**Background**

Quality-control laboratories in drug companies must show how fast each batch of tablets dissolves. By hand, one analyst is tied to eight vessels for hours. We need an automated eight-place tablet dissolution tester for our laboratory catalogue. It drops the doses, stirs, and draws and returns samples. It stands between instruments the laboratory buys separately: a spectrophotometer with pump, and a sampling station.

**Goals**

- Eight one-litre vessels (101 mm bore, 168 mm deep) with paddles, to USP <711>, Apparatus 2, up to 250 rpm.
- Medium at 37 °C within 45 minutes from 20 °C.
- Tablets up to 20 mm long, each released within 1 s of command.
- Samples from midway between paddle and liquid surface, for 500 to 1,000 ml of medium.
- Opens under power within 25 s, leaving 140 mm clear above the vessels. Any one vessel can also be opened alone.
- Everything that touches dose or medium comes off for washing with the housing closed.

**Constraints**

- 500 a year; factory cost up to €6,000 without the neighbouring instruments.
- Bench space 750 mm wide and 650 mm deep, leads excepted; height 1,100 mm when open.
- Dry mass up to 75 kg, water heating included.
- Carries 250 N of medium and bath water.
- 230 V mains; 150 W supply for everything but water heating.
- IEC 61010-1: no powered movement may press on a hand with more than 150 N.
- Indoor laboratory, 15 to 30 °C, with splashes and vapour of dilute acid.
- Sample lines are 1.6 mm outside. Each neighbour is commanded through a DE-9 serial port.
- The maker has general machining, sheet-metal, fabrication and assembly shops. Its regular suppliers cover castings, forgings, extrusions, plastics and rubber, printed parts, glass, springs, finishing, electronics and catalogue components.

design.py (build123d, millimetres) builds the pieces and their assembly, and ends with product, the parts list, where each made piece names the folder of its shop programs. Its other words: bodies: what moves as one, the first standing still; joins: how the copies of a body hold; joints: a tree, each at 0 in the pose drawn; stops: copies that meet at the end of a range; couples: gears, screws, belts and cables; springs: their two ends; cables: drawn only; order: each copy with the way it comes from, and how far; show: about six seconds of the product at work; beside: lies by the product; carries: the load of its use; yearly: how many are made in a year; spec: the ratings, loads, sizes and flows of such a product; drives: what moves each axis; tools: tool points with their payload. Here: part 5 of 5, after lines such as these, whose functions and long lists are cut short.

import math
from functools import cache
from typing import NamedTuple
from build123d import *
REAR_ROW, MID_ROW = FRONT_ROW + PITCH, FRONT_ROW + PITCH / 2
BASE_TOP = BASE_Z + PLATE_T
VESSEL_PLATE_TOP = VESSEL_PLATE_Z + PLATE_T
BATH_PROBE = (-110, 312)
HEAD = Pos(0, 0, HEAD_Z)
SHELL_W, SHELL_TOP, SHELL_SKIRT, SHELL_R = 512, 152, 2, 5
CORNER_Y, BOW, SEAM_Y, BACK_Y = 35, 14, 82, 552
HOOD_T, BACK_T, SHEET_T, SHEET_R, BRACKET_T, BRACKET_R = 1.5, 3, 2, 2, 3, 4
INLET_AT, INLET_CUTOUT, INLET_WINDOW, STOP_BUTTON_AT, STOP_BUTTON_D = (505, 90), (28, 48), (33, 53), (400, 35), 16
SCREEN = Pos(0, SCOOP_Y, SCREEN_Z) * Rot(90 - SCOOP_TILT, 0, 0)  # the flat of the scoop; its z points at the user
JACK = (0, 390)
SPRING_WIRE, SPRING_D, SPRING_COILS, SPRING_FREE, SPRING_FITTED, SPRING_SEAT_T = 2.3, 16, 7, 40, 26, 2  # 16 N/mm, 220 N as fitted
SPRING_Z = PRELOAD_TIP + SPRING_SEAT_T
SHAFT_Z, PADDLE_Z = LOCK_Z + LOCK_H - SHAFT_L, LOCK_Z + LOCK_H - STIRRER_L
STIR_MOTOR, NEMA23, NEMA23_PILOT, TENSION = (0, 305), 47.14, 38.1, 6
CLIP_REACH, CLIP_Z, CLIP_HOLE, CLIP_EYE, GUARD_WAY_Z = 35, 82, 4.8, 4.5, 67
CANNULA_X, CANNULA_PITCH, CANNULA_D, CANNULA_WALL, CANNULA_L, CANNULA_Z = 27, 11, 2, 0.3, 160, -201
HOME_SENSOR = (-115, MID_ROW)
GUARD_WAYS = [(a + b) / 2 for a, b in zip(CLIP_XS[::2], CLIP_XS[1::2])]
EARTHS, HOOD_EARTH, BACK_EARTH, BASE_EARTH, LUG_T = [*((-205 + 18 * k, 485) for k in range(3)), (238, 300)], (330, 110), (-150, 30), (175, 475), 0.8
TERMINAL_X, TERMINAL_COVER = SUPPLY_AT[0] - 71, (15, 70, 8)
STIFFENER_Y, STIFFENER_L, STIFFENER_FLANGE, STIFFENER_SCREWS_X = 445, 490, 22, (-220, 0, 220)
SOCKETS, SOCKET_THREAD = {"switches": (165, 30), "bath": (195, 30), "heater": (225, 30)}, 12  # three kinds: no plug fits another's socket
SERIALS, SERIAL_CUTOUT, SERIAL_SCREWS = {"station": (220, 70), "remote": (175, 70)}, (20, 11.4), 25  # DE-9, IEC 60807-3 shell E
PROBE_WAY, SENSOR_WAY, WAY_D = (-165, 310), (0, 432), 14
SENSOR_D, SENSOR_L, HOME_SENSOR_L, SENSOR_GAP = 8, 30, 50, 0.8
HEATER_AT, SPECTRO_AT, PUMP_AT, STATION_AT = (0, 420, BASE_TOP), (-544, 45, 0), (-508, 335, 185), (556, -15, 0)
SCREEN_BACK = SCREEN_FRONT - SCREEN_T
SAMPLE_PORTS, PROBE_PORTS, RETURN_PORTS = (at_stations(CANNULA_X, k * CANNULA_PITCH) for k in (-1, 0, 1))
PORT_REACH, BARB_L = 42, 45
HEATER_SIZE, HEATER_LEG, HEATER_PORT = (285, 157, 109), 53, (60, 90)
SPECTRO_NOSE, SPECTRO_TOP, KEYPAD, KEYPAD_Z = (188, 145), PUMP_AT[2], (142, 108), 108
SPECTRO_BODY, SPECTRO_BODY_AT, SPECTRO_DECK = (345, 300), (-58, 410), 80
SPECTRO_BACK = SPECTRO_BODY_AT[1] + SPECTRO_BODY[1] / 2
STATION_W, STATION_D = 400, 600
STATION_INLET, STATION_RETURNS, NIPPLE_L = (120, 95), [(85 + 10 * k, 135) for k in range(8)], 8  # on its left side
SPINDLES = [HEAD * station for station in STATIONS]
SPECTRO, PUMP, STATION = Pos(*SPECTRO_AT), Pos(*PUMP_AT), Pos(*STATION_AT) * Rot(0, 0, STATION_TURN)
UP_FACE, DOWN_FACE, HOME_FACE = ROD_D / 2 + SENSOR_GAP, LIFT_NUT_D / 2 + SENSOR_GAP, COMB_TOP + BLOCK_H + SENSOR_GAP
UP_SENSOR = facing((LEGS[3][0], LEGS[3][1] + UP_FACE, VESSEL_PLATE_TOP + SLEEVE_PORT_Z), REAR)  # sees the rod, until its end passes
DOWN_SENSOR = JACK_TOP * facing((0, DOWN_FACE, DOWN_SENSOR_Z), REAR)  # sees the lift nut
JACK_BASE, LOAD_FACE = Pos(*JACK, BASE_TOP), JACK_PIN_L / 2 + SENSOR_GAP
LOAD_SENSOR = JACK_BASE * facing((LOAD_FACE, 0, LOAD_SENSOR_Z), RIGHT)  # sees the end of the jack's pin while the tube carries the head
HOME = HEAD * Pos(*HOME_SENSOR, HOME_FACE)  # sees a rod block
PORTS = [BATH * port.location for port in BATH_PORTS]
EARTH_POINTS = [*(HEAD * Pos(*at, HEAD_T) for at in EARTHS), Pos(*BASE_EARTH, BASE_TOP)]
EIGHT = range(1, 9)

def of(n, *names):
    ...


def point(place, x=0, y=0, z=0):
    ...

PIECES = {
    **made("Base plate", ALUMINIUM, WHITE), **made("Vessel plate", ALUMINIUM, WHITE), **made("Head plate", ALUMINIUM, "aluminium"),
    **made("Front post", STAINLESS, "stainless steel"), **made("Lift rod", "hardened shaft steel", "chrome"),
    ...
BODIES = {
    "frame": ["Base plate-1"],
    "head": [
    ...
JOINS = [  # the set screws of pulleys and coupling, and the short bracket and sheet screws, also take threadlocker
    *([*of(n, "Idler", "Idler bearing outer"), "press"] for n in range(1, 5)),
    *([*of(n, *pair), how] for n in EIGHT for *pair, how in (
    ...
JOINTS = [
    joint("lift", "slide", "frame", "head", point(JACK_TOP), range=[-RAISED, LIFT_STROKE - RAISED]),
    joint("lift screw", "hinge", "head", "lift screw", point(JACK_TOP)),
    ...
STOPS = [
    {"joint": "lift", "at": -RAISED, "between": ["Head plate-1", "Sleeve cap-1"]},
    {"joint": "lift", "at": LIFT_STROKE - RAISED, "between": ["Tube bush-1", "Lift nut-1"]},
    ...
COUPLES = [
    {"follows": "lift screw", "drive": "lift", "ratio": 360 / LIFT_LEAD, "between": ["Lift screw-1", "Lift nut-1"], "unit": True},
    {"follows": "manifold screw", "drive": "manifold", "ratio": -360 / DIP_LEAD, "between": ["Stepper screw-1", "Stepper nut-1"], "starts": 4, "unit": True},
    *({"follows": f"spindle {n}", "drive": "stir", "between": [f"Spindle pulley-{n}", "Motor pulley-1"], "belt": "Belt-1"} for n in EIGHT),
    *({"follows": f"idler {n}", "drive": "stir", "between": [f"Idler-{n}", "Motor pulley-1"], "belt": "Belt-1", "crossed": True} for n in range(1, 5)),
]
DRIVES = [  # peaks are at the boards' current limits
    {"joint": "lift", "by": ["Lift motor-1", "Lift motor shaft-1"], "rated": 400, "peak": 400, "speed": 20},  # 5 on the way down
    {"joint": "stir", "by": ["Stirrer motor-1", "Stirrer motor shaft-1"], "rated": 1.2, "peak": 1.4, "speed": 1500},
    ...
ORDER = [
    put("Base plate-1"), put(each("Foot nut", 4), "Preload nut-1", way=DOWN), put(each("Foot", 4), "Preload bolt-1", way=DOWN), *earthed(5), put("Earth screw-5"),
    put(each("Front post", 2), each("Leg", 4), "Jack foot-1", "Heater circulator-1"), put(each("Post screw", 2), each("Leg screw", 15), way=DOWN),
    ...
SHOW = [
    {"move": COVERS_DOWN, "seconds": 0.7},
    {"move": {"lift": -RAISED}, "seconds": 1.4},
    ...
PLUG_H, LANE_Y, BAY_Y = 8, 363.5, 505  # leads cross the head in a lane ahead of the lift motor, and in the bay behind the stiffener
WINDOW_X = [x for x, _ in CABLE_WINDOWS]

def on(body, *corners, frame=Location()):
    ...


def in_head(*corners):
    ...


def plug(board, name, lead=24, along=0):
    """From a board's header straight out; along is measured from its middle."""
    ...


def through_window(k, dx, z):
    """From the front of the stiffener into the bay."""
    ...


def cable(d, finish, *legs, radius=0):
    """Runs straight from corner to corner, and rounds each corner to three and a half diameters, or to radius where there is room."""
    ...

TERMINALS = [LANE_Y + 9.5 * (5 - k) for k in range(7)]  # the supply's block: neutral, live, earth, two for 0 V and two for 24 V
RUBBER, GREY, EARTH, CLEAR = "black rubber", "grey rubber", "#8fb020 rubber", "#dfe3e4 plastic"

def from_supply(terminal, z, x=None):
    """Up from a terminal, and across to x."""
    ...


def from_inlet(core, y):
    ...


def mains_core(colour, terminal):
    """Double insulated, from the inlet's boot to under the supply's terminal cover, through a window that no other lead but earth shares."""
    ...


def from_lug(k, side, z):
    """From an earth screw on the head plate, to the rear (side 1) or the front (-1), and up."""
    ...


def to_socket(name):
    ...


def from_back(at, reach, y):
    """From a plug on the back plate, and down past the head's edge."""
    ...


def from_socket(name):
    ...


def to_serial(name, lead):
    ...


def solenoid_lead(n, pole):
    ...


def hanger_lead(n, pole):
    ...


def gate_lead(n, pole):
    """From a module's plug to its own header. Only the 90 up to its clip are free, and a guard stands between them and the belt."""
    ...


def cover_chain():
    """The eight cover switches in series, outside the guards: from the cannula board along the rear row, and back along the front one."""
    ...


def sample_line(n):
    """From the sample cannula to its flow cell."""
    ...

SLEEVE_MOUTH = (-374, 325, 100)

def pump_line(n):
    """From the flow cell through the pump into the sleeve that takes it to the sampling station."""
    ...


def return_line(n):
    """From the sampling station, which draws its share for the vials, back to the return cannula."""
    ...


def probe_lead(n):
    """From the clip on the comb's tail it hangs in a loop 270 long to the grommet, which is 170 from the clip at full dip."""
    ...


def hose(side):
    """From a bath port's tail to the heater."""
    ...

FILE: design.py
# Rails: the fused and switched inlet feeds only the supply, 0.8 A at 230 V, which gives 24 V, 6.3 A to the main board; its 0 V is earthed.
#   The stop button feeds the coils of two 10 A relays in series on the main board, and all drives and gates take their 24 V through these. The controller closes
#     them only once a resistor has charged the drives' capacitors, and only if it has seen both open. The lift's screw holds without a brake, the manifold by its detent.
#   Each drive board has its own fuse. Its 5 V converter and its switches are fed ahead of the relays, through the bus cable: a stop leaves bus, probes and counts alive.
#   Lift motor, held to 400 N at the screw, about 1.75 A, by a trimmer set on each machine: DRV8874 on the lift board, which also takes its encoder and three switches, fed through a 0.2 A fuse.
#     The top switch cuts the upward drive, and the load switch at the jack's foot the downward one, each by a transistor of its own, also if its lead breaks.
#     The head comes down at 5 mm/s; from the bottom switch it creeps onto the sleeve caps, until the load switch lets go.
#   Stirrer motor, 2.6 A, 3 A at most by a shunt and comparator: three DRV8874 on the spindle board, which also takes its Hall sensors and encoder.
#   Manifold stepper, held to 0.5 A a phase by a resistor: two DRV8871 on the cannula board, which also takes the home switch.
#     It dips only while all eight cover switches are closed and the lift's bottom switch, by a lead of its own, says that the head is down.
#   Eight gate solenoids, 0.125 A each: transistors on the main board. Its 5 V, 1 A feeds the screen and the temperature board, which reads the nine probes.
#   One serial port commands the sampling station; the other the spectrophotometer, which indexes its cells, runs the pump and reports to the laboratory's computer.
#   Heater, pump, spectrophotometer and sampling station have their own mains cords.
CABLES = [
    mains_core("blue", 0), mains_core("brown", 1),
    # earth: from the inlet to the head plate, and from there to supply, 0 V, back plate and hood; the base is bonded to the heater's case
    cable(2.5, EARTH, from_inlet(0, EARTHS[0][1] - 9), in_head((TERMINAL_X, EARTHS[0][1] - 9, 45), (EARTHS[0][0], EARTHS[0][1] + 15, 45)), from_lug(0, 1, 45)[1::-1]),
    cable(2.5, EARTH, from_lug(1, -1, 60), in_head((TERMINAL_X - 17, STIFFENER_Y + 14, 60), (TERMINAL_X - 17, TERMINALS[2], 60)), from_supply(2, 60)[::-1]),
    cable(1.5, EARTH, from_supply(2, 54), from_supply(3, 54)[::-1]),
    cable(2.5, EARTH, from_lug(2, 1, 120), in_head((BACK_EARTH[0], BAY_Y, 120), (BACK_EARTH[0], BAY_Y, 45), (BACK_EARTH[0], BACK_Y - 2.5, 45),
                                                   (BACK_EARTH[0], BACK_Y - 2.5, BACK_EARTH[1] + 5))),
    cable(2.5, EARTH, from_lug(3, 1, 32), in_head((240, 410, 32), (240, 410, 138), (SHELL_W / 2 - HOOD_T - 2.5, HOOD_EARTH[0], 138),
                                                  (SHELL_W / 2 - HOOD_T - 2.5, HOOD_EARTH[0], HOOD_EARTH[1] + 5))),  # a loop 320 long
    cable(2.5, EARTH, on("frame", (-5, 0, 2), (-18, 0, 2), (-18, 0, 70), (HEATER_SIZE[0] / 2 - BASE_EARTH[0], 0, 70), frame=EARTH_POINTS[4])),
    # 24 V to the main board, through its relays to the drive boards, and the stop button's lead with a loop 300 long
    cable(5, GREY, from_supply(5, 88, WINDOW_X[1] - 11), through_window(1, -11, 88)[1:], plug("Main", "power")[::-1]),
    cable(4, GREY, plug("Main", "lift power", 52), in_head((40, BAY_Y - 22, 107)), plug("Lift", "power", 34)[::-1]),
    cable(4, GREY, plug("Main", "spindle power", 45), in_head((WINDOW_X[2] - 10, BAY_Y - 15, 82)), through_window(2, -10, 82)[:1], in_head((18, 417, 107)),
          plug("Spindle", "power", 14)[::-1]),
    cable(4, GREY, plug("Main", "cannula power", 36), in_head((WINDOW_X[2] - 3, BAY_Y - 8, 90)), through_window(2, -3, 90)[:1], in_head((60, 380, 97), (165, 380, 97)),
          plug("Cannula", "power")[::-1]),
    cable(3, GREY, in_head((-240, STOP_BUTTON_AT[0], STOP_BUTTON_AT[1] + STOP_BUTTON_D / 2), (-240, STOP_BUTTON_AT[0] - 25, 138), (-240, 300, 138), (-240, 335, 60),
                           (-190, 345, 105), (WINDOW_X[1] - 12, 345, 105), (WINDOW_X[1] - 12, 400, 78)), through_window(1, -12, 78)[1:], plug("Main", "stop", 20)[::-1]),
    # bus, screen and sockets
    cable(3, GREY, plug("Temperature", "bus"), in_head((-56, 400, 92)), through_window(1, 4, 92)[1:], plug("Main", "temperature")[::-1]),
    cable(3, GREY, plug("Spindle", "bus", 30), in_head((34, 397, 92)), through_window(2, 6, 92)[1:], plug("Main", "spindle")[::-1]),
    cable(3, GREY, plug("Cannula", "bus", 38), in_head((40, 389, 84)), through_window(2, 12, 84)[1:], plug("Main", "cannula")[::-1]),
    cable(3, GREY, plug("Main", "lift"), plug("Lift", "bus")[::-1]),
    cable(2.5, GREY, plug("Lift", "landed", 46), through_window(2, -8, 62)[::-1], in_head((60, 372, 76)), plug("Cannula", "landed", 55)[::-1]),
    cable(3, GREY, on("head", (0, 0, SCREEN_BACK), (0, 0, -60), frame=HEAD * SCREEN),
          in_head((0, 145, GUARD_WAY_Z), *((2.2 - GUARD_WAYS[1], y, GUARD_WAY_Z - 1.5) for y in (145, 300)), (-48, 400, 76)),
          through_window(1, 12, 76)[1:], plug("Main", "screen", 30)[::-1]),
    to_serial("station", 50), to_serial("remote", 44),
    cable(4, GREY, plug("Main", "heater", 36), in_head((SOCKETS["heater"][0], BAY_Y - 6, SOCKETS["heater"][1])), to_socket("heater")[1:]),
    cable(4, RUBBER, plug("Lift", "switches"), to_socket("switches")),
    cable(3, RUBBER, plug("Temperature", "bath", 34), in_head((WINDOW_X[1] - 4, 393, 117), (WINDOW_X[1] - 4, 400, 47)), through_window(1, -4, 47)[1:],
          in_head((WINDOW_X[1] + 20, BAY_Y - 25, 22), (SOCKETS["bath"][0], BAY_Y - 25, 22)), to_socket("bath")),
    # motors and switches
    cable(4, RUBBER, in_head((28, STIR_MOTOR[1], 40), (80, STIR_MOTOR[1], 40)), plug("Spindle", "motor")[::-1]),
    cable(4, RUBBER, in_head((28, STIR_MOTOR[1], 24), (113, STIR_MOTOR[1], 24)), plug("Spindle", "encoder")[::-1]),
    cable(4, RUBBER, in_head((19, JACK[1], 122), (50, JACK[1], 122)), through_window(2, 2, 72), plug("Lift", "motor", 30)[::-1]),
    cable(3, RUBBER, in_head((16, JACK[1], 136), (60, JACK[1], 136)), through_window(2, 10, 62), plug("Lift", "encoder", 38)[::-1]),
    cable(3, RUBBER, on("head", (0, 0, SENSOR_L), (0, 0, SENSOR_L + 22), frame=DOWN_SENSOR),
          in_head((0, JACK[1] + DOWN_FACE + SENSOR_L + 22, -14), (*SENSOR_WAY, -14), (*SENSOR_WAY, 50), (24, SENSOR_WAY[1], 50)),
          through_window(2, -4, 50)[1:], plug("Lift", "down", 30)[::-1]),
    cable(4, RUBBER, in_head((0, MID_ROW + 21, 141), (0, 340, 141), (191, 340, 141)), plug("Cannula", "motor", 30)[::-1]),
    cable(3, RUBBER, on("head", (0, 0, HOME_SENSOR_L), frame=HOME),
          in_head((*HOME_SENSOR, 40), *((-2.2 - GUARD_WAYS[1], y, GUARD_WAY_Z - 1.5) for y in (200, 290)), (-128, LANE_Y, 90), (215, LANE_Y, 90)),
          plug("Cannula", "home")[::-1]),
    *(lead(n, pole) for lead in (solenoid_lead, hanger_lead, gate_lead) for n in EIGHT for pole in (1, -1)), *(probe_lead(n) for n in EIGHT), *cover_chain(),

    # leads that hang from the back of the head; each droops below its far end or lies on the plate, with 100 or more to spare at the top of the lift
    cable(4, RUBBER, from_socket("switches"), on("frame", (150, 625, 420), (150, 640, 250), (182, 640, 250)),
          on("frame", (0, 0, SENSOR_L + 60), (0, 0, SENSOR_L), frame=UP_SENSOR), radius=40),
    cable(3, RUBBER, on("frame", (165, 640, 250), (235, 600, 200), (235, 470, BASE_TOP + 2), (180, JACK[1], BASE_TOP + 2)),  # its branch to the load switch
          on("frame", (0, 0, SENSOR_L + 40), (0, 0, SENSOR_L), frame=LOAD_SENSOR), radius=30),
    cable(3, RUBBER, from_socket("bath"), on("frame", (130, 600, 420), (140, 440, 289), (150, 335, 289), (-50, 330, 289), (-70, 325, 350), (*BATH_PROBE, 350),
                                             (*BATH_PROBE, VESSEL_PLATE_TOP + 30)), radius=30),
    cable(5, RUBBER, from_socket("heater"), on("frame", (200, 670, 330), (150, 690, 30), (90, 680, 30), (90, 640, 150)),
          on("frame", (90, HEATER_SIZE[1], 104), frame=Pos(*HEATER_AT)), radius=40),
    cable(5, GREY, from_back(SERIALS["station"], 7, BACK_Y + 75), on("frame", (225, 690, 200), (235, 710, 2.5), (380, 710, 2.5)),
          on("frame", (-150, STATION_D + 60, 120), (-150, STATION_D, 120), frame=STATION), radius=40),
    cable(5, GREY, from_back(SERIALS["remote"], 7, BACK_Y + 75), on("frame", (175, 720, 200), (160, 740, 2.5), (-500, 740, 2.5)),
          on("frame", (40, 640, 60), (40, SPECTRO_BACK, 60), frame=SPECTRO), radius=40),
    # the companions' own leads: mains cords, the pump's control lead, and the cell transport's
    cable(8, RUBBER, on("frame", (-90, HEATER_SIZE[1], 80), (-90, 215, 80), (-90, 235, 4 - BASE_TOP), (-90, 300, 4 - BASE_TOP), frame=Pos(*HEATER_AT))),
    cable(8, RUBBER, on("frame", (50, 160, 40), (50, 310, 40), (50, 330, 4 - PUMP_AT[2]), (50, 390, 4 - PUMP_AT[2]), frame=PUMP)),
    cable(8, RUBBER, on("frame", (-180, SPECTRO_BACK, 70), (-180, 610, 70), (-180, 630, 4), (-180, 690, 4), frame=SPECTRO)),
    cable(8, RUBBER, on("frame", (120, STATION_D, 80), (120, STATION_D + 50, 80), (120, STATION_D + 70, 4), (120, STATION_D + 130, 4), frame=STATION)),
    cable(5, GREY, on("frame", (-40, 160, 40), (-40, 315, 40), frame=PUMP), on("frame", (-4, 605, 110), (-4, SPECTRO_BACK, 110), frame=SPECTRO), radius=20),
    cable(7, GREY, on("frame", (-185, 200, SPECTRO_DECK), (-185, 200, 3.5), (-125, -25, 3.5), (125, -25, 3.5), (160, 130, 3.5), (150, 220, 45),
                      (SPECTRO_NOSE[0] / 2 - 10, 220, 45), frame=SPECTRO), radius=70),
    # water and samples: vessel, flow cell, pump, sampling station, vessel. From the pump to the station the eight lines run under the tester in one sleeve
    cable(8, CLEAR, on("frame", *((-STATION_W / 2 - reach, *STATION_INLET) for reach in (NIPPLE_L, NIPPLE_L + 28)), frame=STATION),
          on("frame", (325, 100, 4), (-60, 60, 4), (-130, -45, 4), (-275, -45, 4), (-345, 90, 4), (*SLEEVE_MOUTH[:2], 4), SLEEVE_MOUTH), radius=70),
    hose(-1), hose(1), *(line(n) for line in (sample_line, pump_line, return_line) for n in EIGHT),
]

FLOWS = [  # the bath, from its inlet to its drain; a sample on its way back to the vessel
    {"of": "water", "bar": 0.1, "in": point(PORTS[1], BARB_L - 2, 0, PORT_REACH), "out": point(PORTS[0], 2 - BARB_L, 0, PORT_REACH), "bore": 10},
    {"of": "water", "bar": 0.5, "in": point(HEAD, *RETURN_PORTS[0], CANNULA_Z + CANNULA_L - 1), "out": point(HEAD, *RETURN_PORTS[0], CANNULA_Z + 1), "bore": 1.2},
]

COMPANIONS = [*of(1, "Spectrophotometer", "Spectrophotometer keypad", "Cell transport", "Pump case", "Pump plate", "Sampling station", "Station door",
                  "Station port", "Station screen", "Station magazines"), *BODIES["cells"], *BODIES["pump rotor"]]

product = {
    "name": "Automated dissolution testing system",
    "yearly": 500,
    "pieces": PIECES,
    "bodies": BODIES,
    "joins": JOINS,
    "joints": JOINTS,
    "stops": STOPS,
    "couples": COUPLES,
    "drives": DRIVES,
    "springs": [{"copy": "Jack spring-1", "from": ["frame", point(JACK_BASE, z=SPRING_Z)], "to": ["frame", point(JACK_BASE, z=SPRING_Z + SPRING_FITTED)]}],
    "tools": [{"on": "Paddle blade-2", "at": point(SPINDLES[1], z=PADDLE_Z), "payload_kg": 0.1},
              {"on": "Cannula-2", "at": point(HEAD, *SAMPLE_PORTS[1], CANNULA_Z), "payload_kg": 0.1}],
    "cables": CABLES,
    "order": ORDER,
    "show": SHOW,
    "beside": COMPANIONS,
    "carries": [{"on": ["Vessel plate-1"], "newtons": 250}],  # medium and bath water
    "spec": {"grams": 64000, "volts": 230, "watts": 150, "hot": {"Heater circulator-1": 55}, "flows": FLOWS},
}
